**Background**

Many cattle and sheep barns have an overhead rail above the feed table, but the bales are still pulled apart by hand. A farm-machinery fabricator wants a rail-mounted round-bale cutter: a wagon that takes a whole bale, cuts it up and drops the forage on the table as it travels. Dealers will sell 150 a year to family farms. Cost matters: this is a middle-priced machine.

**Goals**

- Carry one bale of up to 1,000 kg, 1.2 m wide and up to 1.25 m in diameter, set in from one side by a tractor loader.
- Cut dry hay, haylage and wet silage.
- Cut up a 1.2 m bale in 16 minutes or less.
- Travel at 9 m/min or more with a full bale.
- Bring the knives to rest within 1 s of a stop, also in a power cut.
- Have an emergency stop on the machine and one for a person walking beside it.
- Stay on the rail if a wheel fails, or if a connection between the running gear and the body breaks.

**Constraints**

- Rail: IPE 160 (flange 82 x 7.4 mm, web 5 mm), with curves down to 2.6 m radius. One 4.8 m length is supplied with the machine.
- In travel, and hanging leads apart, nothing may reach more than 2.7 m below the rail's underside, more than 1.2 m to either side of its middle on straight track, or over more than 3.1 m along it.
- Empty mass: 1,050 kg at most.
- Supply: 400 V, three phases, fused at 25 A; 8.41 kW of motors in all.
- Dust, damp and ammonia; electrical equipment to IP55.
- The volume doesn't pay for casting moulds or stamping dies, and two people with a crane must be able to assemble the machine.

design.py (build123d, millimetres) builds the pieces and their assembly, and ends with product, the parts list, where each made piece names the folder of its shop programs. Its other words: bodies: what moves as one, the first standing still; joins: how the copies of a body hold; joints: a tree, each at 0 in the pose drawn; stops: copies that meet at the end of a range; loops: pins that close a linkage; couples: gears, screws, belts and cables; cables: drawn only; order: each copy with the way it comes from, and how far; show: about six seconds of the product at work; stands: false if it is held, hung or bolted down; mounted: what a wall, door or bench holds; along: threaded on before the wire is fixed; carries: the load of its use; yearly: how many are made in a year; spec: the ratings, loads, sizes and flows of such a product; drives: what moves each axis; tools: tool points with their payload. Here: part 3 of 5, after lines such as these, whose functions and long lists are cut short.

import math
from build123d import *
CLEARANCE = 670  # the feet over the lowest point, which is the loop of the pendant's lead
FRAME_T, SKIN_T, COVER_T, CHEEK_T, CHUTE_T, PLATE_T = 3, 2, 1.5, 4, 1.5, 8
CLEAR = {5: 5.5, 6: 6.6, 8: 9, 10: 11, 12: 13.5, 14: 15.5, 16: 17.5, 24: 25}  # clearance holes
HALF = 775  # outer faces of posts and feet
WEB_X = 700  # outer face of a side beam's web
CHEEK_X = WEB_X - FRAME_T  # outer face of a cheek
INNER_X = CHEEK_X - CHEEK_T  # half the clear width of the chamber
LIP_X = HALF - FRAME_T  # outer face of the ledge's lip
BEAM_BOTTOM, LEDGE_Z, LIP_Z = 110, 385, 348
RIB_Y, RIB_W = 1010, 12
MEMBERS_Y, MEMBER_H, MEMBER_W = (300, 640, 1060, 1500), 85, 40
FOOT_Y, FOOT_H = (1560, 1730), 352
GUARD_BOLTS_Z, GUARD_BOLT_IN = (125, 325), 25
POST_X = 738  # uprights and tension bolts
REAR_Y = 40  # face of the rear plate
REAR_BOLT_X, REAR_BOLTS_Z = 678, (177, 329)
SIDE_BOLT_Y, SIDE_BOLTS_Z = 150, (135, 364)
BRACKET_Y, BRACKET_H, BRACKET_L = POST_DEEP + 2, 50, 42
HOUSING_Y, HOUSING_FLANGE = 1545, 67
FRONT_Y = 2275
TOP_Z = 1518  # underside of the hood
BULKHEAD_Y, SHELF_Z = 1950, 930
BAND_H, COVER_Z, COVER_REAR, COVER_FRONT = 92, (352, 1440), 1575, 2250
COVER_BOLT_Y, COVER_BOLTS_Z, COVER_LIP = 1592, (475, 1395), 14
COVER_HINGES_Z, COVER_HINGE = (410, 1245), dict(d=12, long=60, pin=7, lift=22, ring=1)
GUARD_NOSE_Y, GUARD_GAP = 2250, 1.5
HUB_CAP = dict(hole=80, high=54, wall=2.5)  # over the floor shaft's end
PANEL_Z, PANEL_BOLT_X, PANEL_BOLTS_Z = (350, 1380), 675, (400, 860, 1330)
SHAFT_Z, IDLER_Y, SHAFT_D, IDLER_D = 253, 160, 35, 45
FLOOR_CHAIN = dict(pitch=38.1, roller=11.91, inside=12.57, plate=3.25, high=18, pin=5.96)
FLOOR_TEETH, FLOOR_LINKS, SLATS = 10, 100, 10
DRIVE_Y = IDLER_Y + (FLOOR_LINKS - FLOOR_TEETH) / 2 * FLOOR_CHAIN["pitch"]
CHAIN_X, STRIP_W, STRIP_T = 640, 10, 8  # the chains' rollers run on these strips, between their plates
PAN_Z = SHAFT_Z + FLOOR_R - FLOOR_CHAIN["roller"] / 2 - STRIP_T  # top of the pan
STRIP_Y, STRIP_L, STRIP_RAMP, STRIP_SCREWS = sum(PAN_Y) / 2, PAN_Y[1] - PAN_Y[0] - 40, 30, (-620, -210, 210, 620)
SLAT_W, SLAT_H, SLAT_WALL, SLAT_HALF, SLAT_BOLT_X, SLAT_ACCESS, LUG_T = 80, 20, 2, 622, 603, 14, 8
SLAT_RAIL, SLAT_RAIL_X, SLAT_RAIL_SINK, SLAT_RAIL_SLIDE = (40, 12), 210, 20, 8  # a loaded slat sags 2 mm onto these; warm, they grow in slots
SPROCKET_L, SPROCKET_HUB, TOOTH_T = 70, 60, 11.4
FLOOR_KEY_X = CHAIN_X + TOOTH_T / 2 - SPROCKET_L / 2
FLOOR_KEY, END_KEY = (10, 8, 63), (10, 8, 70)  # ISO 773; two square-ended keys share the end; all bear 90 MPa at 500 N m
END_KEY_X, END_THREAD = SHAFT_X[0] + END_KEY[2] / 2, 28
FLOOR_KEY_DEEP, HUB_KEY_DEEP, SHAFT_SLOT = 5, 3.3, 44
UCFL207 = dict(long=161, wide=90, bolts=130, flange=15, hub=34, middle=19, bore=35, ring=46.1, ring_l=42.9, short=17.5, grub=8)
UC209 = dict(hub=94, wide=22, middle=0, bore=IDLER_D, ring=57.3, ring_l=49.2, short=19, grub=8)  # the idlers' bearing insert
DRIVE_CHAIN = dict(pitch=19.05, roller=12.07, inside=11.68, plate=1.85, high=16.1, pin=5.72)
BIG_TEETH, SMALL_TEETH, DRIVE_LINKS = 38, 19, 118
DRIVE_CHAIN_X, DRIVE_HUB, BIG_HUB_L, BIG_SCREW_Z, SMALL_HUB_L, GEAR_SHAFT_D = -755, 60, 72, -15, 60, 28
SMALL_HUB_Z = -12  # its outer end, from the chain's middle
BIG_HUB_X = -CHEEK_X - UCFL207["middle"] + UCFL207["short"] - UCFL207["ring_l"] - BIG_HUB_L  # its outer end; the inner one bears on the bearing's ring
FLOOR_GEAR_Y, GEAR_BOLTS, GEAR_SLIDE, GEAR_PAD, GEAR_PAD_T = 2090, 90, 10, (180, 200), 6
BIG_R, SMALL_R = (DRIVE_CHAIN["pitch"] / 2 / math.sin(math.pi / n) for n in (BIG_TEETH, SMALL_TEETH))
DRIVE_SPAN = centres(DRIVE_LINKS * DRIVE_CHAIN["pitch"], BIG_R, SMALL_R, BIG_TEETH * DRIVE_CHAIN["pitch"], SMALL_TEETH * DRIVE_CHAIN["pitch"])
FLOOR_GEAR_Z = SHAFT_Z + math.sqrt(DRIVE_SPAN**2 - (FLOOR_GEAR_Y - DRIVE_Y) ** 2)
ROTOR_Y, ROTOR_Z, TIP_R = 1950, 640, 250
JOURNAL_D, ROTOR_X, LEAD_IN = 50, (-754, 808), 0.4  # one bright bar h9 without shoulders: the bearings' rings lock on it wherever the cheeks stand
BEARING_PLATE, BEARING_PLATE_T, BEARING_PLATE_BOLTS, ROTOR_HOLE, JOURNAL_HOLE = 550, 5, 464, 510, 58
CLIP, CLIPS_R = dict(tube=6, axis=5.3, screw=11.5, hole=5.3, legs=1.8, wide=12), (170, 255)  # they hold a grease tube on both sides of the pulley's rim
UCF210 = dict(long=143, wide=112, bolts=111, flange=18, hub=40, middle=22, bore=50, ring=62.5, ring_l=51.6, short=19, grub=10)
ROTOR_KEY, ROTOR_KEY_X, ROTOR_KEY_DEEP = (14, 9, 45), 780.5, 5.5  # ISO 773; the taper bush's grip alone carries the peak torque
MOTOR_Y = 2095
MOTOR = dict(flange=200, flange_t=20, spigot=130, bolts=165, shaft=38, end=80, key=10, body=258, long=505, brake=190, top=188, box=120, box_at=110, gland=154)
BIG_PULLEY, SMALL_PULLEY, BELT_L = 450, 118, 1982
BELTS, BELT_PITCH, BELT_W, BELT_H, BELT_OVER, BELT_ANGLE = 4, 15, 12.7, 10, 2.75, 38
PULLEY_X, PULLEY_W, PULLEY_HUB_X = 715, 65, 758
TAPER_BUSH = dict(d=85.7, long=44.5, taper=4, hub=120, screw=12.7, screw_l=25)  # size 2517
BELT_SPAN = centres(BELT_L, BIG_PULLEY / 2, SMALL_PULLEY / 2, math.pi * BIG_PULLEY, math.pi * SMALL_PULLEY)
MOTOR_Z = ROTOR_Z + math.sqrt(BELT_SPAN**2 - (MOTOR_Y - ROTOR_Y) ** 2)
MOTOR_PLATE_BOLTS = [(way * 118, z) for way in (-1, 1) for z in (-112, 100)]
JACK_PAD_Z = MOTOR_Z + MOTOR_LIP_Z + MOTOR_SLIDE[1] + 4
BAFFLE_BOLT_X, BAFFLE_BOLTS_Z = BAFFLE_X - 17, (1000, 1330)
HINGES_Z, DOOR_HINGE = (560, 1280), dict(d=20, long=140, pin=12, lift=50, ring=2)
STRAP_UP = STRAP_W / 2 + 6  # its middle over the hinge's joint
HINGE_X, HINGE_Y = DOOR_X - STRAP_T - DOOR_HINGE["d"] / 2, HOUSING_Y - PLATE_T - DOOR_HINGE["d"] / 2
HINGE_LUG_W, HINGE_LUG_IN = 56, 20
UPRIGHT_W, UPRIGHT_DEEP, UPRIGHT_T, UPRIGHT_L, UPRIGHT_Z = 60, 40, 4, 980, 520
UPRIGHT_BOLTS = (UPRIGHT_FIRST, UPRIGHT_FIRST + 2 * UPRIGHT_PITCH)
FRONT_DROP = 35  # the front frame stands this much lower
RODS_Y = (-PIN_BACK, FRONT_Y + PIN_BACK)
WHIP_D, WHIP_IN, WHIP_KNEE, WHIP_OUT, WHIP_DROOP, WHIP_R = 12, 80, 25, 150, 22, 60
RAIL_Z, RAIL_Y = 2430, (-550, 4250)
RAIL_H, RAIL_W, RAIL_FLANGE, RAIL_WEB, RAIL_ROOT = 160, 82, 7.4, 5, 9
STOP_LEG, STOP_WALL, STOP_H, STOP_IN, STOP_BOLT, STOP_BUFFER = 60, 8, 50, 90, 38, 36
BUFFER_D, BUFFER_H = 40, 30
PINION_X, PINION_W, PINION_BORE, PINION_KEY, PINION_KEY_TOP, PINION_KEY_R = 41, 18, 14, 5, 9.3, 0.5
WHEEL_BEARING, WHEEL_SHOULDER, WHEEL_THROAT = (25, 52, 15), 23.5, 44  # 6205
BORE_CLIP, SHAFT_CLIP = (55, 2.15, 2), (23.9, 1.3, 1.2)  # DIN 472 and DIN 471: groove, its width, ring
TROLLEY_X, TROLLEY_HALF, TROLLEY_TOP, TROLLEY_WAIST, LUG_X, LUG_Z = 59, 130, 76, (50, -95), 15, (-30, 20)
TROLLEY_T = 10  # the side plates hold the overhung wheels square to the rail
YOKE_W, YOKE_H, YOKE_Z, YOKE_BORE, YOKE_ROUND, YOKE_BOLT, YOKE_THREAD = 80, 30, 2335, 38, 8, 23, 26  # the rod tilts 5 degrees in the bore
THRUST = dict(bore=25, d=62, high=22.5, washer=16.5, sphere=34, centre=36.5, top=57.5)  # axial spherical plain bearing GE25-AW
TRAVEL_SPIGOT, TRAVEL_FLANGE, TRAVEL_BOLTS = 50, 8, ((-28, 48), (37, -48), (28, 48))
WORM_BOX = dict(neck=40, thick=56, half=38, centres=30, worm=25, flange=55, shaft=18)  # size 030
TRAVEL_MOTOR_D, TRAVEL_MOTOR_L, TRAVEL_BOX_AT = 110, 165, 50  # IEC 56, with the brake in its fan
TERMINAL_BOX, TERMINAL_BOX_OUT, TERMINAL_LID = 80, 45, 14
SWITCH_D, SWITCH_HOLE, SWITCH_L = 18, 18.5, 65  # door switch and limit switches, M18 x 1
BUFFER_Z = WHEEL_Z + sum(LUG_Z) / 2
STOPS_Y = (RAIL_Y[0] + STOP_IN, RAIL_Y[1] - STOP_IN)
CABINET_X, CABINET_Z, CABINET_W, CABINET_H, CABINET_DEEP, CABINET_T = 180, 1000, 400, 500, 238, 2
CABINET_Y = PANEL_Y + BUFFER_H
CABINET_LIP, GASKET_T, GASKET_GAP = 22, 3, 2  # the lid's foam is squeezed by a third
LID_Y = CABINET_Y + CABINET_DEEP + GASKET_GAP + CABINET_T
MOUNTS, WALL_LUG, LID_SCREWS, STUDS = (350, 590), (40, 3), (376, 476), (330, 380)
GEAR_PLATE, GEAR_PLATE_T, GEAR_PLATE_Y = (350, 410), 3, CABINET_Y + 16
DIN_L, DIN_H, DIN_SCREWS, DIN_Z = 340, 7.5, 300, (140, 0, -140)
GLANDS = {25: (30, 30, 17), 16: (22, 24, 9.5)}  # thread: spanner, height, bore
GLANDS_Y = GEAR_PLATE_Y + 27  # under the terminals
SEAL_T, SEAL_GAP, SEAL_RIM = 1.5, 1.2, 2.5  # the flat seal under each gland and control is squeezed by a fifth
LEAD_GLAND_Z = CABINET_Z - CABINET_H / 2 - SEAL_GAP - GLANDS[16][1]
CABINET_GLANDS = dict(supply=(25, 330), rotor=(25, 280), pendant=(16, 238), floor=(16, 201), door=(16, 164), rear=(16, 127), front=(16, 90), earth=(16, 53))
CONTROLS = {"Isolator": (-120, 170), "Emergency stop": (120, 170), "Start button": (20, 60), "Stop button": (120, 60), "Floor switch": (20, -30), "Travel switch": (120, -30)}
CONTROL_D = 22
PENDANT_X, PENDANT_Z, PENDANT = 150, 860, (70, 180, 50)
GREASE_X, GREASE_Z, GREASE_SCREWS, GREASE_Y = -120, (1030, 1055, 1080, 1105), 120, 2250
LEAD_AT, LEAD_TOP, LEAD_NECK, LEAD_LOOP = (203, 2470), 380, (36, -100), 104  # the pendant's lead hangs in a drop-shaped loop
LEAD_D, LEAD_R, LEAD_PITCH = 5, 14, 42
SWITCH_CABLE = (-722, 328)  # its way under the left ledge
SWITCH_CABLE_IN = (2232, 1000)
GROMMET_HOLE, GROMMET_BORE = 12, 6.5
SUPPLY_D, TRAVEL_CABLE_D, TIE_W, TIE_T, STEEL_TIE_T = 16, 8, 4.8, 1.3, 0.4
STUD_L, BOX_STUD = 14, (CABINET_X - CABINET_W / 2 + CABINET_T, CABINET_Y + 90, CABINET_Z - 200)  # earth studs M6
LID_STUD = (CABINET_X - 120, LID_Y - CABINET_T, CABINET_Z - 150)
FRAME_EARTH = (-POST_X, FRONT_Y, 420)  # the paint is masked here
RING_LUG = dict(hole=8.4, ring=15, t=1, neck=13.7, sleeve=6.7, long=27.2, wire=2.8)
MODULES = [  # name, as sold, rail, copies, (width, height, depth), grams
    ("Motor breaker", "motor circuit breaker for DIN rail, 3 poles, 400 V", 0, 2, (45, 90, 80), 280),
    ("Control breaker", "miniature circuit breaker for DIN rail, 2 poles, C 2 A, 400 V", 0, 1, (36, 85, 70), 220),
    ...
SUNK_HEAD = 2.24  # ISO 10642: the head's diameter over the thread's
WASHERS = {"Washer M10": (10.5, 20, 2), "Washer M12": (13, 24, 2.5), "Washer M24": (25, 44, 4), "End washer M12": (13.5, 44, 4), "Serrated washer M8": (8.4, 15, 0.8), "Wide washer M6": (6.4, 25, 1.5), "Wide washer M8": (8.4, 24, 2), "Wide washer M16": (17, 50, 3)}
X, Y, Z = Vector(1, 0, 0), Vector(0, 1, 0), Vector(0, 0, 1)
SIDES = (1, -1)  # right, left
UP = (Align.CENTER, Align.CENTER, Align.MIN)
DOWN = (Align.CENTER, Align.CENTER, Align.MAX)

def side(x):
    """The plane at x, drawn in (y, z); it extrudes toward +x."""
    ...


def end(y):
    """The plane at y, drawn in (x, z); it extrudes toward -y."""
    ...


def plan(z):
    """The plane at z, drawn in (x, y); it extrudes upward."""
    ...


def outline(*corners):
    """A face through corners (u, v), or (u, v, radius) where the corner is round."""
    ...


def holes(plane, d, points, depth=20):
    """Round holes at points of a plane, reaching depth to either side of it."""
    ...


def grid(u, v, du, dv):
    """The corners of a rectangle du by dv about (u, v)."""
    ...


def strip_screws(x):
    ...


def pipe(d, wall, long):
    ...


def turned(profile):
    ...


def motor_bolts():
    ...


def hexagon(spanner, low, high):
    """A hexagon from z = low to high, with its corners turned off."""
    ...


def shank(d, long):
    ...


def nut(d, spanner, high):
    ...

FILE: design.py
def make_shaft_circlip():
    groove, lug = SHAFT_CLIP[0] / 2, 4.4
    with BuildPart() as ring:
        with BuildSketch():
            with Locations((0, 0.6)):
                Circle(groove + 2.4)
            with Locations((0, -groove - 1)):
                RectangleRounded(12, 2 * lug - 2, 2)
            Circle(groove, mode=Mode.SUBTRACT)
            Rectangle(4.2, 2 * groove, align=(Align.CENTER, Align.MAX), mode=Mode.SUBTRACT)
            with Locations((-4, -groove - 1.7), (4, -groove - 1.7)):
                Circle(1, mode=Mode.SUBTRACT)
        extrude(amount=SHAFT_CLIP[2])
    return ring.part


def make_bore_circlip():
    groove, lug = BORE_CLIP[0] / 2, 6.7
    with BuildPart() as ring:
        with BuildSketch():
            Circle(groove)
            with Locations((0, -0.9)):
                Circle(groove - 3.8, mode=Mode.SUBTRACT)
            with Locations((0, lug / 2 + 0.6 - groove)):
                RectangleRounded(19, lug, 2)
            Circle(groove, mode=Mode.INTERSECT)
            Rectangle(7.6, 2 * groove, align=(Align.CENTER, Align.MAX), mode=Mode.SUBTRACT)
            with Locations((-6.5, 4.6 - groove), (6.5, 4.6 - groove)):
                Circle(1.25, mode=Mode.SUBTRACT)
        extrude(amount=BORE_CLIP[2])
    return ring.part


def hinge_half(size, way):
    r, joint, tip = size["d"] / 2, way * size["ring"] / 2, way * size["long"] / 2
    return turned([(0, joint), (r, joint), (r, tip, 0.7 * r), (0, tip)])


def make_hinge_pin_half(size):
    with BuildPart() as half:
        add(hinge_half(size, -1))
        r, joint = size["pin"] / 2, -size["ring"] / 2
        add(turned([(0, joint), (r, joint), (r, size["lift"] - 1), (r - 1, size["lift"]), (0, size["lift"])]))
    return half.part


def make_hinge_socket_half(size):
    with BuildPart() as half:
        add(hinge_half(size, 1))
        Cylinder(size["pin"] / 2 + 0.1, size["lift"] + 1, align=UP, mode=Mode.SUBTRACT)
        if size is DOOR_HINGE:
            with Locations(Plane((size["d"] / 2 - 1, 0, size["long"] / 4), z_dir=X)):
                add(nipple())
    return half.part


def make_hinge_ring(size):
    r, bore, half = size["d"] / 2, size["pin"] / 2 + 0.1, size["ring"] / 2
    return turned([(bore, -half), (r, -half), (r, half), (bore, half)])


def nipple():
    return turned([(0, 0), (4.5, 0), (4.5, 5), (2.4, 5), (2.4, 8), (3.2, 9), (3.2, 11), (2, 12), (0, 12)])


def make_mount_stud():
    with BuildPart() as plate:
        Cylinder(BUFFER_D / 2 - 0.3, 2, align=UP)
        add(shank(8, 23))
    return plate.part


def make_mount_rubber(plates):
    return turned([(0, 2), (BUFFER_D / 2, 2), (BUFFER_D / 2, BUFFER_H + 2 - 2 * plates), (0, BUFFER_H + 2 - 2 * plates)])


# ---------------------------------------------------------------- bought: bearings


def bearing_housing(size, flange, bolts):
    """The cast housing of a flanged unit with its insert's outer ring; the grease inlet is on +y."""
    bore, high = size["ring"] / 2 + 0.05, size["hub"]
    with BuildPart() as housing:
        extrude(flange, amount=size["flange"])
        add(turned([(0, 0), (size["wide"] / 2 - 2, 0), (size["wide"] / 2 - 2, size["flange"]), (0.46 * size["wide"], high, 3), (0, high)]))
        with Locations(Plane((0, 0.44 * size["wide"], bearing_inlet(size)[1]), z_dir=Y)):
            Cylinder(5, bearing_inlet(size)[0] - 0.44 * size["wide"], align=UP)
        add(turned([(0, 0), (bore + 9, 0), (bore + 9, size["middle"] - 11), (bore, size["middle"] - 11), (bore, size["middle"] + 10), (bore + 9, size["middle"] + 10), (bore + 9, high), (0, high)]), mode=Mode.SUBTRACT)
        holes(Plane.XY, 16, bolts)
    return housing.part


def bearing_inlet(size):
    """How far the grease inlet stands from the axis, and from the flange's back."""
    return size["wide"] / 2 + 10, (size["flange"] + size["hub"]) / 2


def make_rotor_bearing():
    with BuildSketch() as flange:
        RectangleRounded(UCF210["long"], UCF210["long"], (UCF210["long"] - UCF210["bolts"]) / 2)
    return bearing_housing(UCF210, flange.sketch, grid(0, 0, UCF210["bolts"], UCF210["bolts"]))


def make_floor_bearing():
    half, r = UCFL207["bolts"] / 2, UCFL207["wide"] / 2
    ear = UCFL207["long"] / 2 - half
    slope = math.asin((r - ear) / half)
    tip, top = r / math.sin(slope), r / math.cos(slope)
    return bearing_housing(UCFL207, outline((tip, 0, ear), (0, top, r), (-tip, 0, ear), (0, -top, r)), [(-half, 0), (half, 0)])


def grub_screws(size):
    """Where the two set screws of an inner ring bear on the shaft, and their way out."""
    z = size["middle"] - size["short"] + size["ring_l"] - size["grub"] / 2 - 2
    return [(way * (size["bore"] / 2) + Z * z, way) for way in (Y.rotate(Axis.Z, -60), Y.rotate(Axis.Z, 60))]


def make_inner_ring(size):
    low = size["middle"] - size["short"]
    with BuildPart() as ring:
        with Locations((0, 0, low)):
            add(pipe(size["ring"], (size["ring"] - size["bore"]) / 2, size["ring_l"]))
        with Locations(*[Plane(at, z_dir=way) for at, way in grub_screws(size)]):
            Cylinder(size["grub"] / 2, 20, mode=Mode.SUBTRACT)
    return ring.part


def make_wheel_bearing_inner():
    return pipe(33.6, (33.6 - WHEEL_BEARING[0]) / 2, WHEEL_BEARING[2])


def make_wheel_bearing_outer():
    return pipe(WHEEL_BEARING[1], (WHEEL_BEARING[1] - 33.8) / 2, WHEEL_BEARING[2])


def make_thrust_bearing_seat():  # the housing washer, hollow and lined with PTFE
    with BuildPart() as seat_ring:
        add(pipe(THRUST["d"], (THRUST["d"] - YOKE_BORE) / 2, THRUST["washer"]))
        with Locations((0, 0, THRUST["centre"])):
            Sphere(THRUST["sphere"], mode=Mode.SUBTRACT)
    return seat_ring.part


def make_thrust_bearing_top():  # the shaft washer, a slice of a ball
    with BuildPart() as top:
        with Locations((0, 0, THRUST["high"] - THRUST["washer"])):
            add(pipe(THRUST["top"], (THRUST["top"] - THRUST["bore"]) / 2, THRUST["washer"]))
        with Locations((0, 0, THRUST["centre"])):
            Sphere(THRUST["sphere"], mode=Mode.INTERSECT)
    return top.part


# ---------------------------------------------------------------- bought: chains, belt and their wheels


def pitch_radius(chain, teeth):
    return chain["pitch"] / 2 / math.sin(math.pi / teeth)

def chain_pins(chain, links, teeth, span, phase=0):
    """The pins of a chain round sprockets at the origin and at x = span, clockwise from the top of the first."""
    r1, r2 = (pitch_radius(chain, n) for n in teeth)
    slope = math.degrees(math.asin((r1 - r2) / span))
    run, wrap = span * math.cos(math.radians(slope)) / chain["pitch"], teeth[1] * (0.5 - slope / 180)
    pins = []
    for s in (k + phase for k in range(links)):
        if s < run:
            pins.append(Vector(s * chain["pitch"], r1).rotate(Axis.Z, -slope))
        elif s < run + wrap:
            pins.append(X * span + (Y * r2).rotate(Axis.Z, -slope - (s - run) * 360 / teeth[1]))
        elif s < 2 * run + wrap:
            pins.append(X * span + Vector((run + wrap - s) * chain["pitch"], -r2).rotate(Axis.Z, slope))
        else:
            pins.append((Y * -r1).rotate(Axis.Z, slope - (s - 2 * run - wrap) * 360 / teeth[0]))
    return pins


def chain_links(pins):
    """Each link's place: x along the chain, y outward."""
    return [Location(Plane((a + b) / 2, x_dir=b - a, z_dir=Z)) for a, b in zip(pins, pins[1:] + pins[:1])]


FLOOR_PINS = chain_pins(FLOOR_CHAIN, FLOOR_LINKS, (FLOOR_TEETH, FLOOR_TEETH), DRIVE_Y - IDLER_Y)
SLAT_LINKS = range(7, FLOOR_LINKS, FLOOR_LINKS // SLATS)  # so spaced, one chain serves both sides
DRIVE_WAY = Vector(0, FLOOR_GEAR_Y - DRIVE_Y, FLOOR_GEAR_Z - SHAFT_Z).normalized()
DRIVE_PHASE = (math.asin(DRIVE_WAY.Z) - math.asin((BIG_R - SMALL_R) / DRIVE_SPAN)) * BIG_TEETH / math.tau % 1
DRIVE_PINS = chain_pins(DRIVE_CHAIN, DRIVE_LINKS, (BIG_TEETH, SMALL_TEETH), DRIVE_SPAN, DRIVE_PHASE)


def link(chain, outer, lug=False):
    half, t = chain["inside"] / 2, chain["plate"]
    face = half + (t + 0.15) * outer
    with BuildPart() as piece:
        with BuildSketch(plan(face), plan(-face - t)):
            SlotCenterToCenter(chain["pitch"], chain["high"])
        extrude(amount=t)
        with GridLocations(chain["pitch"], 0, 2, 1):
            if outer:
                Cylinder(chain["pin"] / 2, 2 * (face + t + 1.5))
            else:
                Cylinder(chain["roller"] / 2, 2 * half)
                Hole(chain["pin"] / 2 + 0.04)
        if lug:
            with BuildSketch(end(0)):
                add(outline((-12, -face), (12, -face), (12, SLAT_BOLT_X - CHAIN_X - 12, 6), (-12, SLAT_BOLT_X - CHAIN_X - 12, 6)))
            extrude(amount=LUG_T)
            holes(end(0), 8, [(0, SLAT_BOLT_X - CHAIN_X)])
    return piece.part.solid()


def make_chain(chain, pins, lugs=()):
    inner, outer, carrier = link(chain, False), link(chain, True), link(chain, True, bool(lugs))
    return Part(Compound([(carrier if k in lugs else outer if k % 2 else inner).moved(at) for k, at in enumerate(chain_links(pins))]).wrapped)


def toothed_disc(chain, teeth):
    """A sprocket's rim about z = 0, with a gap on +x."""
    r, seat, thick = pitch_radius(chain, teeth), 0.51 * chain["roller"], chain["inside"] - 1.17
    reach = 0.75 * seat + 1
    flare = (2 * seat + reach) * math.tan(math.radians(30))
    with BuildPart() as disc:
        with BuildSketch():
            Circle(r + 0.7 * seat)
            with PolarLocations(r, teeth):
                add(outline((-2 * seat, 0, seat), (reach, -flare), (reach, flare)), mode=Mode.SUBTRACT)
        extrude(amount=thick / 2, both=True)
    return disc.part, thick


def keyed_bore(bore, key, screw, z):
    """The bore of a hub with its keyway (width, depth) on +x and a set screw at z on +y."""
    Hole(bore / 2)
    Box(bore / 2 + key[1], key[0], 400, align=(Align.MIN, Align.CENTER, Align.CENTER), mode=Mode.SUBTRACT)
    with Locations(Plane((0, 0, z), z_dir=Y)):
        Cylinder(screw / 2, SMALL_PULLEY / 2 + 5, align=UP, mode=Mode.SUBTRACT)


def sprocket_blank(chain, teeth, hub, long, start=None):
    rim, thick = toothed_disc(chain, teeth)
    with BuildPart() as blank:
        add(rim)
        with Locations((0, 0, start or -thick / 2)):
            Cylinder(hub / 2, long, align=UP)
    return blank.part


def make_sprocket(chain, teeth, bore, hub, long, start=None):
    with BuildPart() as sprocket:
        add(sprocket_blank(chain, teeth, hub, long, start))
        keyed_bore(bore, (10 if bore > 30 else 8, HUB_KEY_DEEP), 8, long / 2)
    return sprocket.part


def make_big_sprocket():
    with BuildPart() as sprocket:  # two keyways, each with a set screw over its key
        add(sprocket_blank(DRIVE_CHAIN, BIG_TEETH, DRIVE_HUB, BIG_HUB_L, BIG_HUB_X - DRIVE_CHAIN_X))
        Hole(SHAFT_D / 2)
        Box(SHAFT_D + 2 * HUB_KEY_DEEP, END_KEY[0], 2 * BIG_HUB_L, mode=Mode.SUBTRACT)
        holes(Plane.YZ, 8, [(0, BIG_SCREW_Z)], DRIVE_HUB)
    return sprocket.part


def make_idler_sprocket():
    with BuildPart() as sprocket:
        add(toothed_disc(FLOOR_CHAIN, FLOOR_TEETH)[0])
        Cylinder(UC209["hub"] / 2, UC209["wide"])  # the sealed bearing
        Hole(UC209["ring"] / 2 + 0.05)
    return sprocket.part


BELT_ROWS = [(k - (BELTS - 1) / 2) * BELT_PITCH for k in range(BELTS)]
BELT_SLOPE = math.tan(math.radians(BELT_ANGLE / 2))


def pulley_rim(d):
    """(radius, z) of the grooved rim, about its middle."""
    top, deep, half = d / 2 + BELT_OVER, BELT_H + 4, BELT_W / 2
    grooves = [corner for z in BELT_ROWS for corner in ((top, z - half), (top - deep, z - half + deep * BELT_SLOPE), (top - deep, z + half - deep * BELT_SLOPE), (top, z + half))]
    return [(top, -PULLEY_W / 2), *grooves, (top, PULLEY_W / 2)]


def make_motor_pulley():
    with BuildPart() as pulley:
        add(turned([(0, -PULLEY_W / 2), *pulley_rim(SMALL_PULLEY), (0, PULLEY_W / 2)]))
        keyed_bore(MOTOR["shaft"], (MOTOR["key"], HUB_KEY_DEEP), 8, BELT_ROWS[2])
    return pulley.part


def bush_cone():
    """The taper bush from its small end, with the two screws that draw it into the hub."""
    big, long = TAPER_BUSH["d"] / 2, TAPER_BUSH["long"]
    with BuildPart() as cone:
        add(turned([(0, 0), (big - long * math.tan(math.radians(TAPER_BUSH["taper"])), 0), (big, long), (0, long)]))
        with Locations(*[(0, way * big, long) for way in SIDES]):
            Cylinder(TAPER_BUSH["screw"] / 2, TAPER_BUSH["screw_l"], align=DOWN)
    return cone.part


def make_taper_bush():  # bush and screws as one
    with BuildPart() as bush:
        add(bush_cone())
        Cylinder(JOURNAL_D / 2, TAPER_BUSH["long"], align=UP, mode=Mode.SUBTRACT)
        Box(JOURNAL_D / 2 + 3.8, ROTOR_KEY[0], TAPER_BUSH["long"], align=(Align.MIN, Align.CENTER, Align.MIN), mode=Mode.SUBTRACT)
        Box(TAPER_BUSH["d"], 2, TAPER_BUSH["long"], align=(Align.MAX, Align.CENTER, Align.MIN), mode=Mode.SUBTRACT)  # slit
        with BuildSketch(plan(TAPER_BUSH["long"])):
            with Locations(*[(0, way * TAPER_BUSH["d"] / 2) for way in SIDES]):
                RegularPolygon(3, 6, major_radius=False)
        extrude(amount=-6, mode=Mode.SUBTRACT)
    return bush.part


def make_rotor_pulley():
    half, inside, hub = PULLEY_W / 2, BIG_PULLEY / 2 - 18, TAPER_BUSH["hub"] / 2
    web = PULLEY_HUB_X - PULLEY_X - half
    tip = web + TAPER_BUSH["long"]
    with BuildPart() as pulley:  # dished, so that the belts run over the bearing
        add(turned([(0, web), (hub + 5, web), (hub + 15, half - 12), (inside, half - 12, 5), (inside, -half), *pulley_rim(BIG_PULLEY), (hub, half, 4), (hub, tip), (0, tip)]))
        with PolarLocations(138, 6):
            Hole(55)
        with Locations((0, 0, web)):
            add(bush_cone(), mode=Mode.SUBTRACT)
    return pulley.part


def make_belt():
    r1, r2, half = BIG_PULLEY / 2, SMALL_PULLEY / 2, BELT_W / 2
    out = Y.rotate(Axis.Z, -math.degrees(math.asin((r1 - r2) / BELT_SPAN)))
    back = Vector(out.X, -out.Y)
    band, root, foot = BELT_OVER + 0.5, BELT_OVER - BELT_H, half - BELT_H * BELT_SLOPE
    ribs = [corner for z in BELT_ROWS for corner in ((band, z - half), (BELT_OVER, z - half), (root, z - foot), (root, z + foot), (BELT_OVER, z + half), (band, z + half))]
    with BuildPart() as belt:
        with BuildLine() as pitch_line:
            Line(out * r1, X * BELT_SPAN + out * r2)
            ThreePointArc(X * BELT_SPAN + out * r2, X * (BELT_SPAN + r2), X * BELT_SPAN + back * r2)
            Line(X * BELT_SPAN + back * r2, back * r1)
            ThreePointArc(back * r1, X * -r1, out * r1)
        with BuildSketch(Plane(out * r1, x_dir=out, z_dir=out.cross(Z))):
            add(outline((band + 2, ribs[0][1]), *ribs[1:-1], (band + 2, ribs[-1][1])))
        sweep(path=pitch_line.wire())
    return belt.part


# ---------------------------------------------------------------- bought: motors and rail


def finned(d, long, fins):
    """A motor's barrel from z = 0 down, d over its fins."""
    with BuildPart() as barrel:
        with BuildSketch():
            Circle(0.44 * d)
            with PolarLocations(0.45 * d, fins):
                Rectangle(0.1 * d, 0.02 * d + 1)
        extrude(amount=-long)
    return barrel.part


def cowl(d, long):
    """A fan cowl from z = 0 down, with its air grille."""
    with BuildPart() as hood:
        add(turned([(0.47 * d, 0), (d / 2, 0), (d / 2, -long, 0.05 * d), (0, -long), (0, 2 - long), (0.47 * d, 2 - long, 0.03 * d)]))
        with BuildSketch(plan(-long)):
            with PolarLocations(0.25 * d, 14):
                SlotOverall(0.26 * d, min(0.04 * d, 8))
        extrude(amount=2, mode=Mode.SUBTRACT)
    return hood.part


MOTOR_SHIELD, MOTOR_COWL = 45, 183  # in front of and behind the fins; the brake lies under the cowl
MOTOR_FINS = MOTOR["long"] - MOTOR_SHIELD - MOTOR_COWL


def make_rotor_motor():  # z along the shaft from its shoulder, which lies in the flange's face; y up
    d, box, spigot, flange, back = MOTOR["body"], MOTOR["box"], MOTOR["spigot"] / 2, MOTOR["flange"] / 2, -MOTOR["flange_t"]
    with BuildPart() as motor:
        add(turned([(0, 0), (spigot - 8, 0), (spigot - 8, 3.5), (spigot - 0.5, 3.5), (spigot, 3), (spigot, 0), (flange, 0), (flange, back), (0.46 * d, back, 8), (0.46 * d, -MOTOR_SHIELD), (0, -MOTOR_SHIELD)]))
        with Locations((0, 0, -MOTOR_SHIELD)):
            add(finned(d, MOTOR_FINS, 28))
        with Locations((0, 0, -MOTOR_SHIELD - MOTOR_FINS)):
            Cylinder(MOTOR["brake"] / 2, 85, align=DOWN)  # spring-applied brake
        holes(Plane.XY, 10, motor_bolts(), MOTOR["flange_t"])
        with BuildSketch(end(MOTOR["top"])):
            with Locations((0, -MOTOR["box_at"])):
                RectangleRounded(box, box, 10)
        extrude(amount=MOTOR["top"] - 0.4 * d)
        with Locations(Plane((0, MOTOR["gland"], -MOTOR["box_at"] - box / 2), z_dir=-Z)):
            add(gland_dome(25))
        Hole(MOTOR["shaft"] / 2 + 0.1)
        with Locations((0, 0, -MOTOR_SHIELD - MOTOR_FINS / 2)):
            Cylinder(0.22 * d + 0.5, 150, mode=Mode.SUBTRACT)  # the rotor's room
    return motor.part


def make_rotor_motor_cowl():
    return cowl(MOTOR["body"], MOTOR_COWL)


def make_rotor_motor_shaft():
    r, tip, core, middle = MOTOR["shaft"] / 2, MOTOR["end"], 0.22 * MOTOR["body"], -MOTOR_SHIELD - MOTOR_FINS / 2
    tail = 26 - MOTOR["long"]
    with BuildPart() as shaft:
        add(turned([(0, tip), (r - 1.5, tip), (r, tip - 1.5), (r, middle + 72), (core, middle + 72), (core, middle - 72), (r, middle - 72), (r, tail), (0, tail)]))
        with Locations((0, 0, tip / 2)):
            Box(r + 3, MOTOR["key"], tip - 10, align=(Align.MIN, Align.CENTER, Align.CENTER))
        with Locations((0, 0, tail + 25)), PolarLocations(55, 7):
            Box(80, 3, 40)  # fan
    return shaft.part


def small_motor(d, long, box_way, box_at=70):
    """A flanged motor from z = 0 down; its terminal box looks along box_way."""
    with BuildPart() as motor:
        add(turned([(0, 0), (0.4 * d, 0), (0.4 * d, -10), (0.46 * d, -20), (0, -20)]))
        with Locations((0, 0, -20)):
            add(finned(d, 0.6 * long - 20, 20))
        with Locations((0, 0, -0.6 * long)):
            add(turned([(0, 0), (0.48 * d, 0), (0.48 * d, -3), (0, -3)]))
            add(cowl(d, 0.4 * long))
        with BuildSketch(Plane(box_way * (0.4 * d) - Z * box_at, z_dir=box_way, x_dir=Z)):
            RectangleRounded(TERMINAL_BOX, TERMINAL_BOX, 8)
        extrude(amount=0.1 * d + TERMINAL_BOX_OUT)
    return motor.part


TRAVEL_MOTOR = (WORM_BOX["neck"] + WORM_BOX["thick"] / 2, -WORM_BOX["centres"], -WORM_BOX["flange"])  # its flange, from the gear unit's mounting face
TRAVEL_BOX = Vector(TRAVEL_MOTOR) + Vector(TRAVEL_MOTOR_D / 2 + (TERMINAL_BOX_OUT - TERMINAL_LID) / 2, 0, -TRAVEL_BOX_AT)  # where the cables enter its terminal box
FLOOR_MOTOR, FLOOR_MOTOR_D = (123, 33, 165), 156


def make_travel_gear_motor():  # x along the output, away from the trolley
    neck, half, worm, (x, y, z) = WORM_BOX["neck"], WORM_BOX["half"], WORM_BOX["worm"], TRAVEL_MOTOR
    outer, spigot, lid = neck + WORM_BOX["thick"], TRAVEL_SPIGOT / 2, x + TRAVEL_MOTOR_D / 2 + TERMINAL_BOX_OUT
    with BuildPart() as unit:
        with Locations(Plane.YZ):  # spigot, neck and the cover over the output's far end
            add(turned([(0, -4), (spigot, -4), (spigot, 0), (half, 0), (half, TRAVEL_FLANGE), (spigot, TRAVEL_FLANGE, 4), (spigot, outer + 6, 4), (0, outer + 6)]))
        with BuildSketch(Plane.YZ):  # the flange's three ears stand out beyond the housing, so that a socket reaches their bolts
            offset(outline(*TRAVEL_BOLTS), amount=9)
        extrude(amount=TRAVEL_FLANGE)
        with BuildSketch(side(neck)):  # the worm wheel's housing
            add(outline((y, -half), (half, -half, 26), (half, half, 26), (y, half, 4)))
        extrude(amount=WORM_BOX["thick"])
        with Locations(TRAVEL_MOTOR):  # the worm's barrel stands on the motor
            add(turned([(0, 0), (40, 0), (40, 6, 2), (worm, 18, 6), (worm, half - z - 3, 5), (0, half - z - 3)]))
            add(small_motor(TRAVEL_MOTOR_D, TRAVEL_MOTOR_L, X, TRAVEL_BOX_AT))
        with BuildSketch(side(lid)):  # the terminal box's lid
            with Locations((y, TRAVEL_BOX.Z)):
                RectangleRounded(TERMINAL_BOX + 4, TERMINAL_BOX + 4, 10)
        extrude(amount=-TERMINAL_LID)
        for way in SIDES:
            with Locations(Plane(TRAVEL_BOX + Y * (way * TERMINAL_BOX / 2), z_dir=Y * way)):
                add(gland_dome(16))
        holes(Plane.YZ, CLEAR[6], TRAVEL_BOLTS, TRAVEL_FLANGE)
        holes(Plane.YZ, WORM_BOX["shaft"] + 0.2, [(0, 0)], outer - 3)
    return unit.part


def make_travel_output():  # z as on the pinion
    r, shoulder, long = PINION_BORE / 2, WORM_BOX["shaft"] / 2, TROLLEY_X + TROLLEY_T - PINION_X + WORM_BOX["neck"] + WORM_BOX["thick"] - 4
    with BuildPart() as shaft:
        add(turned([(0, 0.5), (r - 0.5, 0.5), (r, 1), (r, PINION_W), (shoulder, PINION_W), (shoulder, long), (0, long)]))
        with Locations((0, 0, PINION_W / 2)):
            Box(PINION_KEY_TOP - 0.3, PINION_KEY, PINION_W - 4, align=(Align.MIN, Align.CENTER, Align.CENTER))
        Cylinder(3, 18, align=UP, mode=Mode.SUBTRACT)
    return shaft.part


def make_floor_gear_motor():  # x along the output, away from the cheek
    x, y, z = FLOOR_MOTOR
    with BuildPart() as unit:
        with BuildSketch(Plane.YZ):
            RectangleRounded(GEAR_BOLTS + 30, GEAR_BOLTS + 30, 15)
        extrude(amount=18)
        with BuildSketch(side(18)):  # second worm stage
            add(outline((-72, -72, 30), (100, -72, 10), (100, 72, 10), (-72, 72, 30)))
        extrude(amount=100)
        with Locations((68, 63, 72)):
            Cylinder(36, 24, align=UP)
        with BuildSketch(side(28)):  # first worm stage
            add(outline((0, 96, 8), (103, 96, 8), (103, z + 36, 18), (0, z + 36, 18)))
        extrude(amount=x - 28)
        with Locations(Plane((x, y, z), x_dir=Y, z_dir=-X)):
            add(small_motor(FLOOR_MOTOR_D, 232, -Y))
        holes(Plane.YZ, 10, grid(0, 0, GEAR_BOLTS, GEAR_BOLTS), 18)
        holes(Plane.YZ, GEAR_SHAFT_D + 0.2, [(0, 0)], 110)
    return unit.part


def make_floor_output():  # z as on the sprocket
    r, tip, long = GEAR_SHAFT_D / 2, SMALL_HUB_Z - 1.5, -DRIVE_CHAIN_X - INNER_X + 110
    with BuildPart() as shaft:
        add(turned([(0, tip), (r - 1, tip), (r, tip + 1), (r, long), (0, long)]))
        with Locations((0, 0, SMALL_HUB_Z + SMALL_HUB_L / 2)):
            Box(r + 3, 8, SMALL_HUB_L - 5, align=(Align.MIN, Align.CENTER, Align.CENTER))
    return shaft.part


def stop_bolts_y():
    return STOPS_Y[0] - STOP_BOLT, STOPS_Y[1] + STOP_BOLT


def make_rail():
    half, web, top = RAIL_W / 2, RAIL_WEB / 2, RAIL_Z + RAIL_H
    right = [(half, RAIL_Z), (half, RAIL_Z + RAIL_FLANGE), (web, RAIL_Z + RAIL_FLANGE, RAIL_ROOT), (web, top - RAIL_FLANGE, RAIL_ROOT), (half, top - RAIL_FLANGE), (half, top)]
    with BuildPart() as rail:
        with BuildSketch(end(RAIL_Y[1])):
            add(outline(*right, *[(-c[0], *c[1:]) for c in right[::-1]]))
        extrude(amount=RAIL_Y[1] - RAIL_Y[0])
        holes(Plane.YZ, CLEAR[12], [(y, BUFFER_Z) for y in stop_bolts_y()])
    return rail.part


# ---------------------------------------------------------------- bought: electrics and grease block


def gland_dome(d):
    spanner, high, bore = GLANDS[d]
    with BuildPart() as dome:
        add(hexagon(spanner, 0, 0.22 * high))
        add(hexagon(spanner, 0.27 * high, 0.64 * high))
        add(turned([(0, 0), (0.47 * spanner, 0), (0.47 * spanner, high, 0.14 * spanner), (0, high)]))
        Hole(bore / 2)
    return dome.part


def make_gland(d):
    with BuildPart() as gland:
        add(gland_dome(d))
        add(shank(d, 9))
        Hole(GLANDS[d][2] / 2)
    return gland.part


def make_gland_nut(d):
    return nut(d, GLANDS[d][0], 5)


def make_flat_seal(d):
    return pipe(d + 2 * SEAL_RIM, SEAL_RIM, SEAL_T)


def make_grommet(panel):  # its cone is pushed through the hole
    bore, neck = GROMMET_BORE / 2, GROMMET_HOLE / 2
    return turned([(bore, -2), (neck + 2, -2), (neck + 2, 0), (neck, 0), (neck, panel), (neck + 1, panel), (neck - 0.5, panel + 3), (bore, panel + 3)])


def make_hub_cap():  # its cone is pushed through the hole
    neck, high, wall, t = HUB_CAP["hole"] / 2, HUB_CAP["high"], HUB_CAP["wall"], SKIN_T
    outside = [(neck - 0.5, -t - 3), (neck + 1, -t), (neck, -t), (neck, 0), (neck + 4, 0), (neck + 4, 2), (neck, 2), (neck - 1, high, 5), (0, high)]
    return turned([*outside, (0, high - wall), (neck - 1 - wall, high - wall, 2.5), (neck - wall, -t - 3)])


def make_tube_clip():  # band and lining as one
    r, ear = CLIP["axis"], CLIP["screw"] + CLIP["wide"] / 2
    with BuildPart() as clip:
        with BuildSketch(Plane.XZ):
            with Locations((0, r)):
                Circle(r)
                Circle(CLIP["tube"] / 2, mode=Mode.SUBTRACT)
        extrude(amount=CLIP["wide"] / 2, both=True)
        with BuildSketch():
            add(outline((-1, -CLIP["wide"] / 2), (ear, -CLIP["wide"] / 2, 5), (ear, CLIP["wide"] / 2, 5), (-1, CLIP["wide"] / 2)))
        extrude(amount=CLIP["legs"])
        holes(Plane.XY, CLIP["hole"], [(CLIP["screw"], 0)])
    return clip.part


def cable_tie(*corners, t=TIE_T):
    """A tie drawn tight round the corners of its bundle, with its head on -x."""
    with BuildPart() as tie:
        with BuildSketch():
            offset(outline(*corners), amount=t)
            with Locations((min(c[0] for c in corners), 0)):
                Rectangle(5.6, 8, align=(Align.MAX, Align.CENTER))
            add(outline(*corners), mode=Mode.SUBTRACT)
        extrude(amount=TIE_W / 2, both=True)
    return tie.part


def box_tie(wide, high, wall):
    """Round a hollow section and the travel cable on its +x side."""
    u, v, r = wide / 2, high / 2, 2 * wall
    return cable_tie((-u, -v, r), (u, -v, r), (u + TRAVEL_CABLE_D + 0.4, 0, TRAVEL_CABLE_D / 2), (u, v, r), (-u, v, r))


def make_whip_tie():
    rod, lead = WHIP_D / 2, SUPPLY_D / 2
    slope = math.asin((lead - rod) / (lead + rod))
    narrow, wide = rod * (1 / math.cos(slope) - math.tan(slope)), lead * (1 / math.cos(slope) + math.tan(slope))
    return cable_tie((-rod, -narrow, rod), (rod + SUPPLY_D, -wide, lead), (rod + SUPPLY_D, wide, lead), (-rod, narrow, rod), t=STEEL_TIE_T)


def make_earth_lug():  # barrel and sleeve as one
    size = RING_LUG
    with BuildPart() as terminal:
        with BuildSketch():
            Circle(size["ring"] / 2)
            Rectangle(size["neck"] + 2, 4.8, align=(Align.MIN, Align.CENTER))
            Circle(size["hole"] / 2, mode=Mode.SUBTRACT)
        extrude(amount=size["t"])
        with BuildSketch(side(size["neck"])):
            with Locations((0, size["wire"])):
                Circle(size["sleeve"] / 2)
        extrude(amount=size["long"] - size["neck"])
    return terminal.part


def make_enclosure():
    t, lip = CABINET_T, CABINET_LIP
    with BuildPart() as box:
        with BuildSketch(end(CABINET_Y + CABINET_DEEP)):
            with Locations((CABINET_X, CABINET_Z)):
                RectangleRounded(CABINET_W, CABINET_H, 2 * t)
        extrude(amount=CABINET_DEEP)
        with Locations((CABINET_X, CABINET_Y + CABINET_DEEP / 2, CABINET_Z)):
            Box(CABINET_W - 2 * t, CABINET_DEEP - 2 * t, CABINET_H - 2 * t, mode=Mode.SUBTRACT)
            Box(CABINET_W - 2 * lip, CABINET_DEEP, CABINET_H - 2 * lip, align=(Align.CENTER, Align.MIN, Align.CENTER), mode=Mode.SUBTRACT)
        for y, long, pattern in ((GEAR_PLATE_Y, GEAR_PLATE_Y - CABINET_Y - t, STUDS), (LID_Y - t, 15, LID_SCREWS)):  # blind bosses M6
            with Locations(end(y)), Locations(*grid(CABINET_X, CABINET_Z, *pattern)):
                Cylinder(7, long, align=UP)
                Cylinder(3, 12, align=UP, mode=Mode.SUBTRACT)
        wide, thick = WALL_LUG
        with BuildSketch(end(CABINET_Y + thick)):  # wall lugs, so that no bolt passes into the box
            with Locations((CABINET_X, CABINET_Z)), GridLocations(MOUNTS[0], (MOUNTS[1] + CABINET_H) / 2, 2, 2):
                RectangleRounded(wide, (MOUNTS[1] - CABINET_H) / 2 + wide, 8)
        extrude(amount=thick)
        holes(end(CABINET_Y), CLEAR[8], grid(CABINET_X, CABINET_Z, *MOUNTS), 5)
        with Locations(Plane(BOX_STUD, z_dir=X)):
            Cylinder(3, STUD_L, align=UP)
        for d, x in CABINET_GLANDS.values():
            holes(plan(CABINET_Z - CABINET_H / 2), d + 0.4, [(x, GLANDS_Y)], 5)
    return box.part


def make_enclosure_lid():
    with BuildPart() as lid:
        with BuildSketch(end(LID_Y)):
            with Locations((CABINET_X, CABINET_Z)):
                RectangleRounded(CABINET_W, CABINET_H, 2 * CABINET_T)
        extrude(amount=CABINET_T)
        holes(end(LID_Y), CLEAR[6], grid(CABINET_X, CABINET_Z, *LID_SCREWS))
        holes(end(LID_Y), CONTROL_D + 0.3, [(CABINET_X + x, CABINET_Z + z) for x, z in CONTROLS.values()])
        with Locations(Plane(LID_STUD, z_dir=-Y)):
            Cylinder(3, STUD_L, align=UP)
    return lid.part


def make_lid_gasket():
    with BuildPart() as gasket:
        with BuildSketch(end(LID_Y - CABINET_T)):
            with Locations((CABINET_X, CABINET_Z)):
                RectangleRounded(CABINET_W - 2, CABINET_H - 2, 2 * CABINET_T)
                Rectangle(CABINET_W - 2 * CABINET_LIP, CABINET_H - 2 * CABINET_LIP, mode=Mode.SUBTRACT)
        extrude(amount=GASKET_T)
        holes(end(LID_Y), 15, grid(CABINET_X, CABINET_Z, *LID_SCREWS))
    return gasket.part


def make_din_rail():  # EN 60715, 35 x 7.5
    half = [(13.5, 0), (13.5, DIN_H - 1), (17.5, DIN_H - 1), (17.5, DIN_H), (12.5, DIN_H), (12.5, 1)]
    with BuildPart() as rail:
        with BuildSketch(Plane.YZ):
            add(outline(*half, *[(-y, z) for y, z in half[::-1]]))
        extrude(amount=DIN_L / 2, both=True)
        holes(Plane.XY, CLEAR[5], [(way * DIN_SCREWS / 2, 0) for way in SIDES], 2)
    return rail.part


def make_module(name):
    wide, high, deep = next(row[4] for row in MODULES if row[0] == name)
    hook = [(17.5, DIN_H), (17.5, DIN_H - 1), (16.9, DIN_H - 1), (17.7, DIN_H - 4)]
    half = [*hook, (high / 2, DIN_H - 4), (high / 2, 0.7 * deep, 2), (0.3 * high, 0.7 * deep), (0.3 * high, deep + DIN_H, 2)]
    with BuildPart() as module:
        with BuildSketch(Plane.YZ):
            add(outline(*half, *[(-c[0], *c[1:]) for c in half[::-1]]))
        extrude(amount=wide / 2, both=True)
        with Locations((0, 0, 0.7 * deep)), GridLocations(wide / (poles := max(round(wide / 15), 2)), 0.8 * high, poles, 2):
            Hole(3, 4)  # terminal screws
    return module.part


def make_control(name):
    collar = CONTROL_D / 2 + 4
    with BuildPart() as control:
        add(turned([(0, -12), (CONTROL_D / 2, -12), (CONTROL_D / 2, 0), (collar, 0), (collar, 11, 1.2), (0, 11)]))
        if name == "Emergency stop":
            add(turned([(0, 11), (9, 11), (9, 20), (20, 20, 1.5), (20, 39, 9), (0, 39)]))
        elif "button" in name:
            Cylinder(11, 13, align=UP)
        else:
            with BuildSketch():
                SlotOverall(*((50, 12) if name == "Isolator" else (28, 8)), rotation=90)
            extrude(amount=30)
        if name == "Isolator":
            with BuildSketch():
                RectangleRounded(64, 64, 5)
            extrude(amount=8)
    return control.part


def make_contacts(wide, deep):
    with BuildPart() as block:
        Cylinder(CONTROL_D / 2 + 4, 12, align=UP)
        with BuildSketch(plan(12)):
            RectangleRounded(wide, wide + 8, 2)
        extrude(amount=deep - 12)
        Cylinder(CONTROL_D / 2, 12, align=UP, mode=Mode.SUBTRACT)
    return block.part


def make_pendant():
    wide, high, deep = PENDANT
    with BuildPart() as pendant:
        with BuildSketch():
            RectangleRounded(wide, high, 14)
        extrude(amount=deep)
        fillet(pendant.edges().group_by(Axis.Z)[-1], 5)
        with Locations((0, -20, deep)), GridLocations(30, 34, 2, 3):  # travel, floor and rotor
            Cylinder(11, 4, align=UP)
        with Locations((0, high / 2 - 32, deep)):
            add(turned([(0, 0), (9, 0), (9, 8), (17, 8, 1.5), (17, 22, 7), (0, 22)]))  # emergency stop
        with Locations(Plane((0, -high / 2, deep / 2), z_dir=-Y)):
            add(gland_dome(16))
    return pendant.part


def make_coiled_lead():
    (x, y), (neck, neck_z), low = LEAD_AT, LEAD_NECK, LEAD_R + LEAD_D / 2 - CLEARANCE
    half = [(neck / 2, LEAD_TOP), (neck / 2, neck_z), (LEAD_LOOP / 2, low)]
    with BuildLine() as loop:
        FilletPolyline(*[(x + dx, y, z) for dx, z in half], *[(x - dx, y, z) for dx, z in half[::-1]], radius=0.46 * LEAD_LOOP)
    spine = loop.wire()
    count = 12 * round(spine.length / LEAD_PITCH / 2)
    coil = [spine.position_at(k / count) + (spine.tangent_at(k / count).cross(Y) * math.cos(k * math.tau / 6) + Y * math.sin(k * math.tau / 6)) * LEAD_R for k in range(count + 1)]
    gland = Vector(CABINET_GLANDS["pendant"][1], GLANDS_Y, LEAD_GLAND_Z)
    pendant = Vector(PENDANT_X, LID_Y + PENDANT[2] / 2, PENDANT_Z - PENDANT[1] / 2 - GLANDS[16][1])
    path = Edge.make_spline([gland, gland - Z * 60, coil[0] + Z * 60, *coil, coil[-1] + Z * 60, pendant - Z * 60, pendant], [-Z, Z], scale=False)
    cuts = count // 6
    with BuildPart() as lead:
        with BuildSketch(Plane(gland)):
            Circle(LEAD_D / 2)
        sweep(path=Wire([path.trim(k / cuts, (k + 1) / cuts) for k in range(cuts)]))
    return lead.part


def make_switch():
    return shank(SWITCH_D, SWITCH_L)


def make_switch_nut():
    return nut(SWITCH_D, 24, 4)


def make_grease_block():
    middle = sum(GREASE_Z) / len(GREASE_Z)
    with BuildPart() as block:
        Box(25, GREASE_SCREWS + 20, 20, align=UP)
        with Locations(*[(0, z - middle, 20) for z in GREASE_Z]):
            add(nipple())
        holes(Plane.XY, 6, [(0, z - middle) for z in GREASE_Z], 10)
        holes(Plane.XY, 6, [(0, way * GREASE_SCREWS / 2) for way in SIDES], 14)  # M6
    return block.part


# ---------------------------------------------------------------- where each copy sits, in the order of assembly

# Screws in weld nuts, rivet nuts and tapped holes go in with thread locker, unless a nut or a serrated washer locks them.

places, bodies, joins = {}, {"rail": []}, []
HANDS = ((1, "Right"), (-1, "Left"))
ENDS = (("rear", RODS_Y[0], 0, -1), ("front", RODS_Y[1], FRONT_DROP, 1))  # name, rod, drop, the way out


def point(*at):
    return [round(v, 3) for v in Vector(*at) + Z * CLEARANCE]


def seat(at=(0, 0, 0), axis=Z, x_dir=None):
    """A place by its origin, its z axis and its x axis."""
    return Location(Plane(Vector(at) + Z * CLEARANCE, x_dir=x_dir, z_dir=axis))


def place(name, *seats, body="wagon", welded_to=()):
    first = len(places.setdefault(name, []))
    places[name] += seats or [seat()]
    names = [f"{name}-{k + 1}" for k in range(first, len(places[name]))]
    bodies.setdefault(body, []).extend(names)
    joins.extend([copy, other, "weld"] for copy in names for other in welded_to)
    return names


def put(copies, way=None, travel=60, via=(), **words):
    """A step: the copies leave their place along way, and then by the moves of via."""
    if via:
        return {"put": copies, "path": [list(move) for move in (way * travel, *via)]}
    return {"put": copies, **({"from": list(way), "travel": travel} if way else {}), **words}


def group(name, steps, way=None, travel=60, **words):
    return [{"group": name, "steps": steps}, put(["@" + name], way, travel, **words)]


def bolted(screw, points, axis, grip=0, nut=None, washer=None, body="wagon", x_dir=None, via=(), nut_via=(), way_out=0):
    """Screws whose heads stand on the work at points, toward axis; the nuts lie grip further in."""
    points, steps, lift, long = [Vector(p) for p in points], [], 0, int(screw.split("x")[-1]) + 2
    if washer:
        lift = WASHERS[washer][2]
        steps.append(put(place(washer, *[seat(p, axis) for p in points], body=body), axis, 8))
    steps.append(put(place(screw, *[seat(p + axis * lift, axis, x_dir) for p in points], body=body), axis, long + way_out, via))
    if nut:
        steps.append(put(place(nut, *[seat(p - axis * grip, -axis, x_dir) for p in points], body=body), -axis, max(20, long - grip - lift), nut_via))
    return steps


def weld_nuts(d, points, axis, on):
    """Projection-welded to the face at points, which looks along axis."""
    return put(place(f"Weld nut M{d}", *[seat(p, axis) for p in points], welded_to=on), axis, 12)


def rivet_nuts(points, on):
    """Set from the front, in the wall at points."""
    nuts = place("Rivet nut", *[seat(p, Y) for p in points])
    joins.extend([copy, on[0], "crimp"] for copy in nuts)
    return put(nuts, Y, 20)


def guard_bolts(x):
    return [(x, FOOT_Y[1] - GUARD_BOLT_IN, z) for z in GUARD_BOLTS_Z], [(x, GUARD_NOSE_Y, GUARD_BOLTS_Z[1])]


def bearing_plate_bolts(x):
    return [(x, y, z) for y, z in grid(ROTOR_Y, ROTOR_Z, BEARING_PLATE_BOLTS, BEARING_PLATE_BOLTS)]


def rotor_bearing_bolts(x):
    return [(x, y, z) for y, z in grid(ROTOR_Y, ROTOR_Z, UCF210["bolts"], UCF210["bolts"])]


def motor_plate_bolts(x):
    return [(x, MOTOR_Y + y, MOTOR_Z + z) for y, z in MOTOR_PLATE_BOLTS]


def cover_hinges(way):
    r = COVER_HINGE["d"] / 2
    return [seat((way * (HALF + r), COVER_FRONT + r, z)) for z in COVER_HINGES_Z]


def door_hinges():
    return [seat((HINGE_X, HINGE_Y, z), Z, -X) for z in HINGES_Z]

def weld_frame():  # MAG, in a jig
    pan = place("Floor pan")
    members = place("Cross member", *[seat((0, y, PAN_Z - FRAME_T)) for y in MEMBERS_Y], welded_to=pan)
    steps, cheeks, posts = [put(pan), put(members, -Z)], [], {}
    for way, hand in HANDS:
        out = X * way
        beam = place(f"{hand} side beam", welded_to=pan + members)
        bracket = place("Post bracket", seat((way * WEB_X, BRACKET_Y, SIDE_BOLTS_Z[0]), Z * way, out), welded_to=beam)
        foot = place("Front foot", seat((way * WEB_X, sum(FOOT_Y) / 2, 0), Z, out), welded_to=beam)
        steps += group(f"{hand} beam".lower(), [
            put(beam),
            weld_nuts(10, [(way * REAR_BOLT_X, REAR_Y + 2 * FRAME_T, z) for z in REAR_BOLTS_Z], Y, beam),
            weld_nuts(10, [(way * (LIP_X - FRAME_T), SIDE_BOLT_Y, SIDE_BOLTS_Z[1])], -out, beam),
            put(place("Beam rib", seat((way * WEB_X, RIB_Y, (BEAM_BOTTOM + LEDGE_Z - FRAME_T) / 2), Y, out), welded_to=beam), out, 30),
            *group(f"{hand} bracket".lower(), [put(bracket), weld_nuts(10, [(way * (LIP_X - FRAME_T), SIDE_BOLT_Y, SIDE_BOLTS_Z[0])], -out, bracket)], out),
            *group(f"{hand} foot".lower(), [put(foot), weld_nuts(8, guard_bolts(way * LIP_X)[0], -out, foot)], out),
        ], out, 100)
        cheek_plate = place(f"{hand} cheek", welded_to=pan + beam)
        if way > 0:
            extras = [weld_nuts(12, bearing_plate_bolts(INNER_X) + motor_plate_bolts(INNER_X), -X, cheek_plate)]
            extras.append(put(place("Jack pad", seat((CHEEK_X, MOTOR_Y, JACK_PAD_Z)), welded_to=cheek_plate), X))
        else:
            extras = [weld_nuts(14, rotor_bearing_bolts(-INNER_X), X, cheek_plate), put(place("Wrap ring", seat((-INNER_X, ROTOR_Y, ROTOR_Z), X), welded_to=cheek_plate), X)]
            extras.append(put(place("Gear pad", seat((-CHEEK_X, FLOOR_GEAR_Y, FLOOR_GEAR_Z), -X, Y), welded_to=cheek_plate), -X))
        steps += group(f"{hand} cheek".lower(), [put(cheek_plate), *extras], Z, 400)
        cheeks += cheek_plate
        post = place("Housing post", seat((way * CHEEK_X, HOUSING_Y, (FOOT_H + TOP_Z) / 2), Z * way, out), welded_to=cheek_plate)
        steps += group(f"{hand} housing post".lower(), [put(post), weld_nuts(8, [(way * LIP_X, COVER_BOLT_Y, z) for z in COVER_BOLTS_Z], -out, post)], out)
        posts[way] = post
    bulkhead = place("Bulkhead", welded_to=cheeks)
    steps += group("bulkhead", [put(bulkhead), weld_nuts(8, [(BAFFLE_BOLT_X, BULKHEAD_Y, z) for z in BAFFLE_BOLTS_Z], -Y, bulkhead)], -Y, 900)
    for (way, hand), cheek_plate in zip(HANDS, cheeks):
        post, inner = place(f"{hand} front post", welded_to=[cheek_plate]), FRONT_Y - FRAME_T
        steps += group(f"{hand} front post".lower(), [
            put(post),
            weld_nuts(8, [(way * PANEL_BOLT_X, inner, z) for z in PANEL_BOLTS_Z] + [Vector(FRAME_EARTH) - Y * FRAME_T] * (way < 0), -Y, post),
            weld_nuts(12, [(way * POST_X, inner, UPRIGHT_Z - FRONT_DROP + z) for z in UPRIGHT_BOLTS], -Y, post),
            weld_nuts(8, guard_bolts(way * LIP_X)[1], X * -way, post),
            put(place("Cover hinge pin", *cover_hinges(way), welded_to=post), X * way),
        ], Y, 100)
        posts[way] = posts[way] + post
    hood = place("Hood", welded_to=cheeks + bulkhead + posts[1] + posts[-1])
    steps.append(put(hood, Z))
    steps += [put(place(f"{hand} hood band", welded_to=hood), X * way, 80) for way, hand in HANDS]
    for z, hinge in zip(HINGES_Z, door_hinges()):
        lug = place("Hinge lug", seat((HINGE_X + HINGE_LUG_IN, HOUSING_Y, z - STRAP_UP), -Y, X), welded_to=posts[-1][:1])
        steps += [put(lug, -Y), put(place("Door hinge pin", hinge, welded_to=lug), -Y)]
    return steps


def fit_grommets():
    steps = []
    for way, holes_at in ((1, [(GREASE_Y, z) for z in GREASE_Z[2:]]), (-1, [SWITCH_CABLE_IN, *[(GREASE_Y, z) for z in GREASE_Z[:2]]])):
        steps.append(put(place("Cheek grommet", *[seat((way * INNER_X, y, z), X * way) for y, z in holes_at]), X * -way, 12))
    x, z = SWITCH_CABLE
    return steps + [put(place("Foot grommet", seat((x, y, z), Y * way)), Y * -way, 12) for y, way in zip(FOOT_Y, SIDES)]


def set_screws(name, at, seats, body, via=()):
    """Set screws with their tips at (place, way out) of the piece that sits at `at`."""
    long = int(name.split("x")[-1])
    spots = [at * Location(Plane(tip + way * long, z_dir=way)) for tip, way in seats]
    return [put(place(name, spot, body=body), Plane(spot).z_dir, 50 if via else 30, via) for spot in spots]


def hub_screw(at, bore, z, body, name="Set screw M8x12", via=()):
    return set_screws(name, at, [(Vector(0, bore / 2, z), Y)], body, via)


def bearing_unit(name, size, at, body):
    """The step that slides a flanged unit on, and those that lock its inner ring."""
    rings = place(name, at) + place(f"{name} ring", at, body=body)
    return put(rings, Plane(at).z_dir, 130), set_screws(f"Set screw M{size['grub']}x{size['grub']}", at, grub_screws(size), body)


def chain(name, at):
    return put(place(name, at), in_place="opened")


def fit_guides():  # they wear, and are changed from under the pan
    under, sunk = PAN_Z - FRAME_T, PAN_Z + SLAT_RAIL[1] - (SLAT_RAIL_SINK - SUNK_HEAD * 6) / 2
    steps = [put(place(name, *[seat((way * x, STRIP_Y, PAN_Z + high / 2), Z, Y) for way in SIDES]), Z) for name, x, high in (("Wear strip", CHAIN_X, STRIP_T), ("Slat rail", SLAT_RAIL_X, SLAT_RAIL[1]))]
    steps += bolted("Bolt M5x10", [(*at, under) for at in strip_screws(CHAIN_X)], -Z)
    return steps + bolted("Countersunk screw M6x20", [(*at, sunk) for at in strip_screws(SLAT_RAIL_X)], Z, sunk - under, "Lock nut M6")


def fit_conveyor():
    key_floor = SHAFT_D / 2 - FLOOR_KEY_DEEP

    def key(name, x, way=1):
        return put(place(name, seat((x, DRIVE_Y, SHAFT_Z + way * key_floor), Z * way, X), body="floor shaft"), Z * way, 12)

    shaft = [put(place("Floor shaft", seat((0, DRIVE_Y, SHAFT_Z)), body="floor shaft"))]
    axle = [put(place("Idler axle", seat((0, IDLER_Y, SHAFT_Z))))]
    for way, hand in HANDS:
        at = seat((way * CHAIN_X, DRIVE_Y, SHAFT_Z), X * -way, Z)
        shaft += [key("Floor key", way * FLOOR_KEY_X), put(place("Floor sprocket", at, body="floor shaft"), X * way, 250), *hub_screw(at, SHAFT_D, SPROCKET_L / 2, "floor shaft")]
        at = seat((way * CHAIN_X, IDLER_Y, SHAFT_Z), X * -way, Z)
        axle += [put(place("Idler sprocket", at, body=f"{hand} idler".lower()) + place("Idler ring", at), X * way, 160), *set_screws("Set screw M8x8", at, grub_screws(UC209), "wagon")]
    steps = group("floor shaft", shaft, -Z, 300) + group("idler axle", axle, -Y, 250)
    for way in SIDES:
        on, lock = bearing_unit("Floor bearing", UCFL207, seat((way * CHEEK_X, DRIVE_Y, SHAFT_Z), X * way, Y * way), "floor shaft")
        points = [(way * (CHEEK_X + UCFL207["flange"]), DRIVE_Y + k * UCFL207["bolts"] / 2, SHAFT_Z) for k in SIDES]
        steps += [on, *bolted("Bolt M14x40", points, X * way, CHEEK_T + UCFL207["flange"], "Lock nut M14", x_dir=Z, nut_via=[Z * -300]), *lock]
    at = seat((DRIVE_CHAIN_X, DRIVE_Y, SHAFT_Z), X, Z)
    steps += [*[key("End key", END_KEY_X, way) for way in SIDES], put(place("Big sprocket", at, body="floor shaft"), -X, BIG_HUB_L + 10)]
    steps += bolted("Bolt M12x30", [(BIG_HUB_X, DRIVE_Y, SHAFT_Z)], -X, washer="End washer M12", body="floor shaft")
    steps += set_screws("Set screw M8x10", at, [(Vector(way * (key_floor + END_KEY[1]), 0, BIG_SCREW_Z), X * way) for way in SIDES], "floor shaft")
    steps += [chain("Floor chain", seat((way * CHAIN_X, IDLER_Y, SHAFT_Z), X * way, Y)) for way in SIDES]
    for k in SLAT_LINKS:
        carrier = Plane(side(0).location * Pos(IDLER_Y, SHAFT_Z) * chain_links(FLOOR_PINS)[k])
        steps.append(put(place("Slat", seat(carrier.origin + carrier.y_dir * (SLAT_H / 2), carrier.y_dir, X)), carrier.y_dir, 30))
        steps += bolted("Cap screw M8x12", [carrier.origin + carrier.y_dir * SLAT_WALL + X * (way * SLAT_BOLT_X) for way in SIDES], carrier.y_dir, way_out=SLAT_H)
    return steps
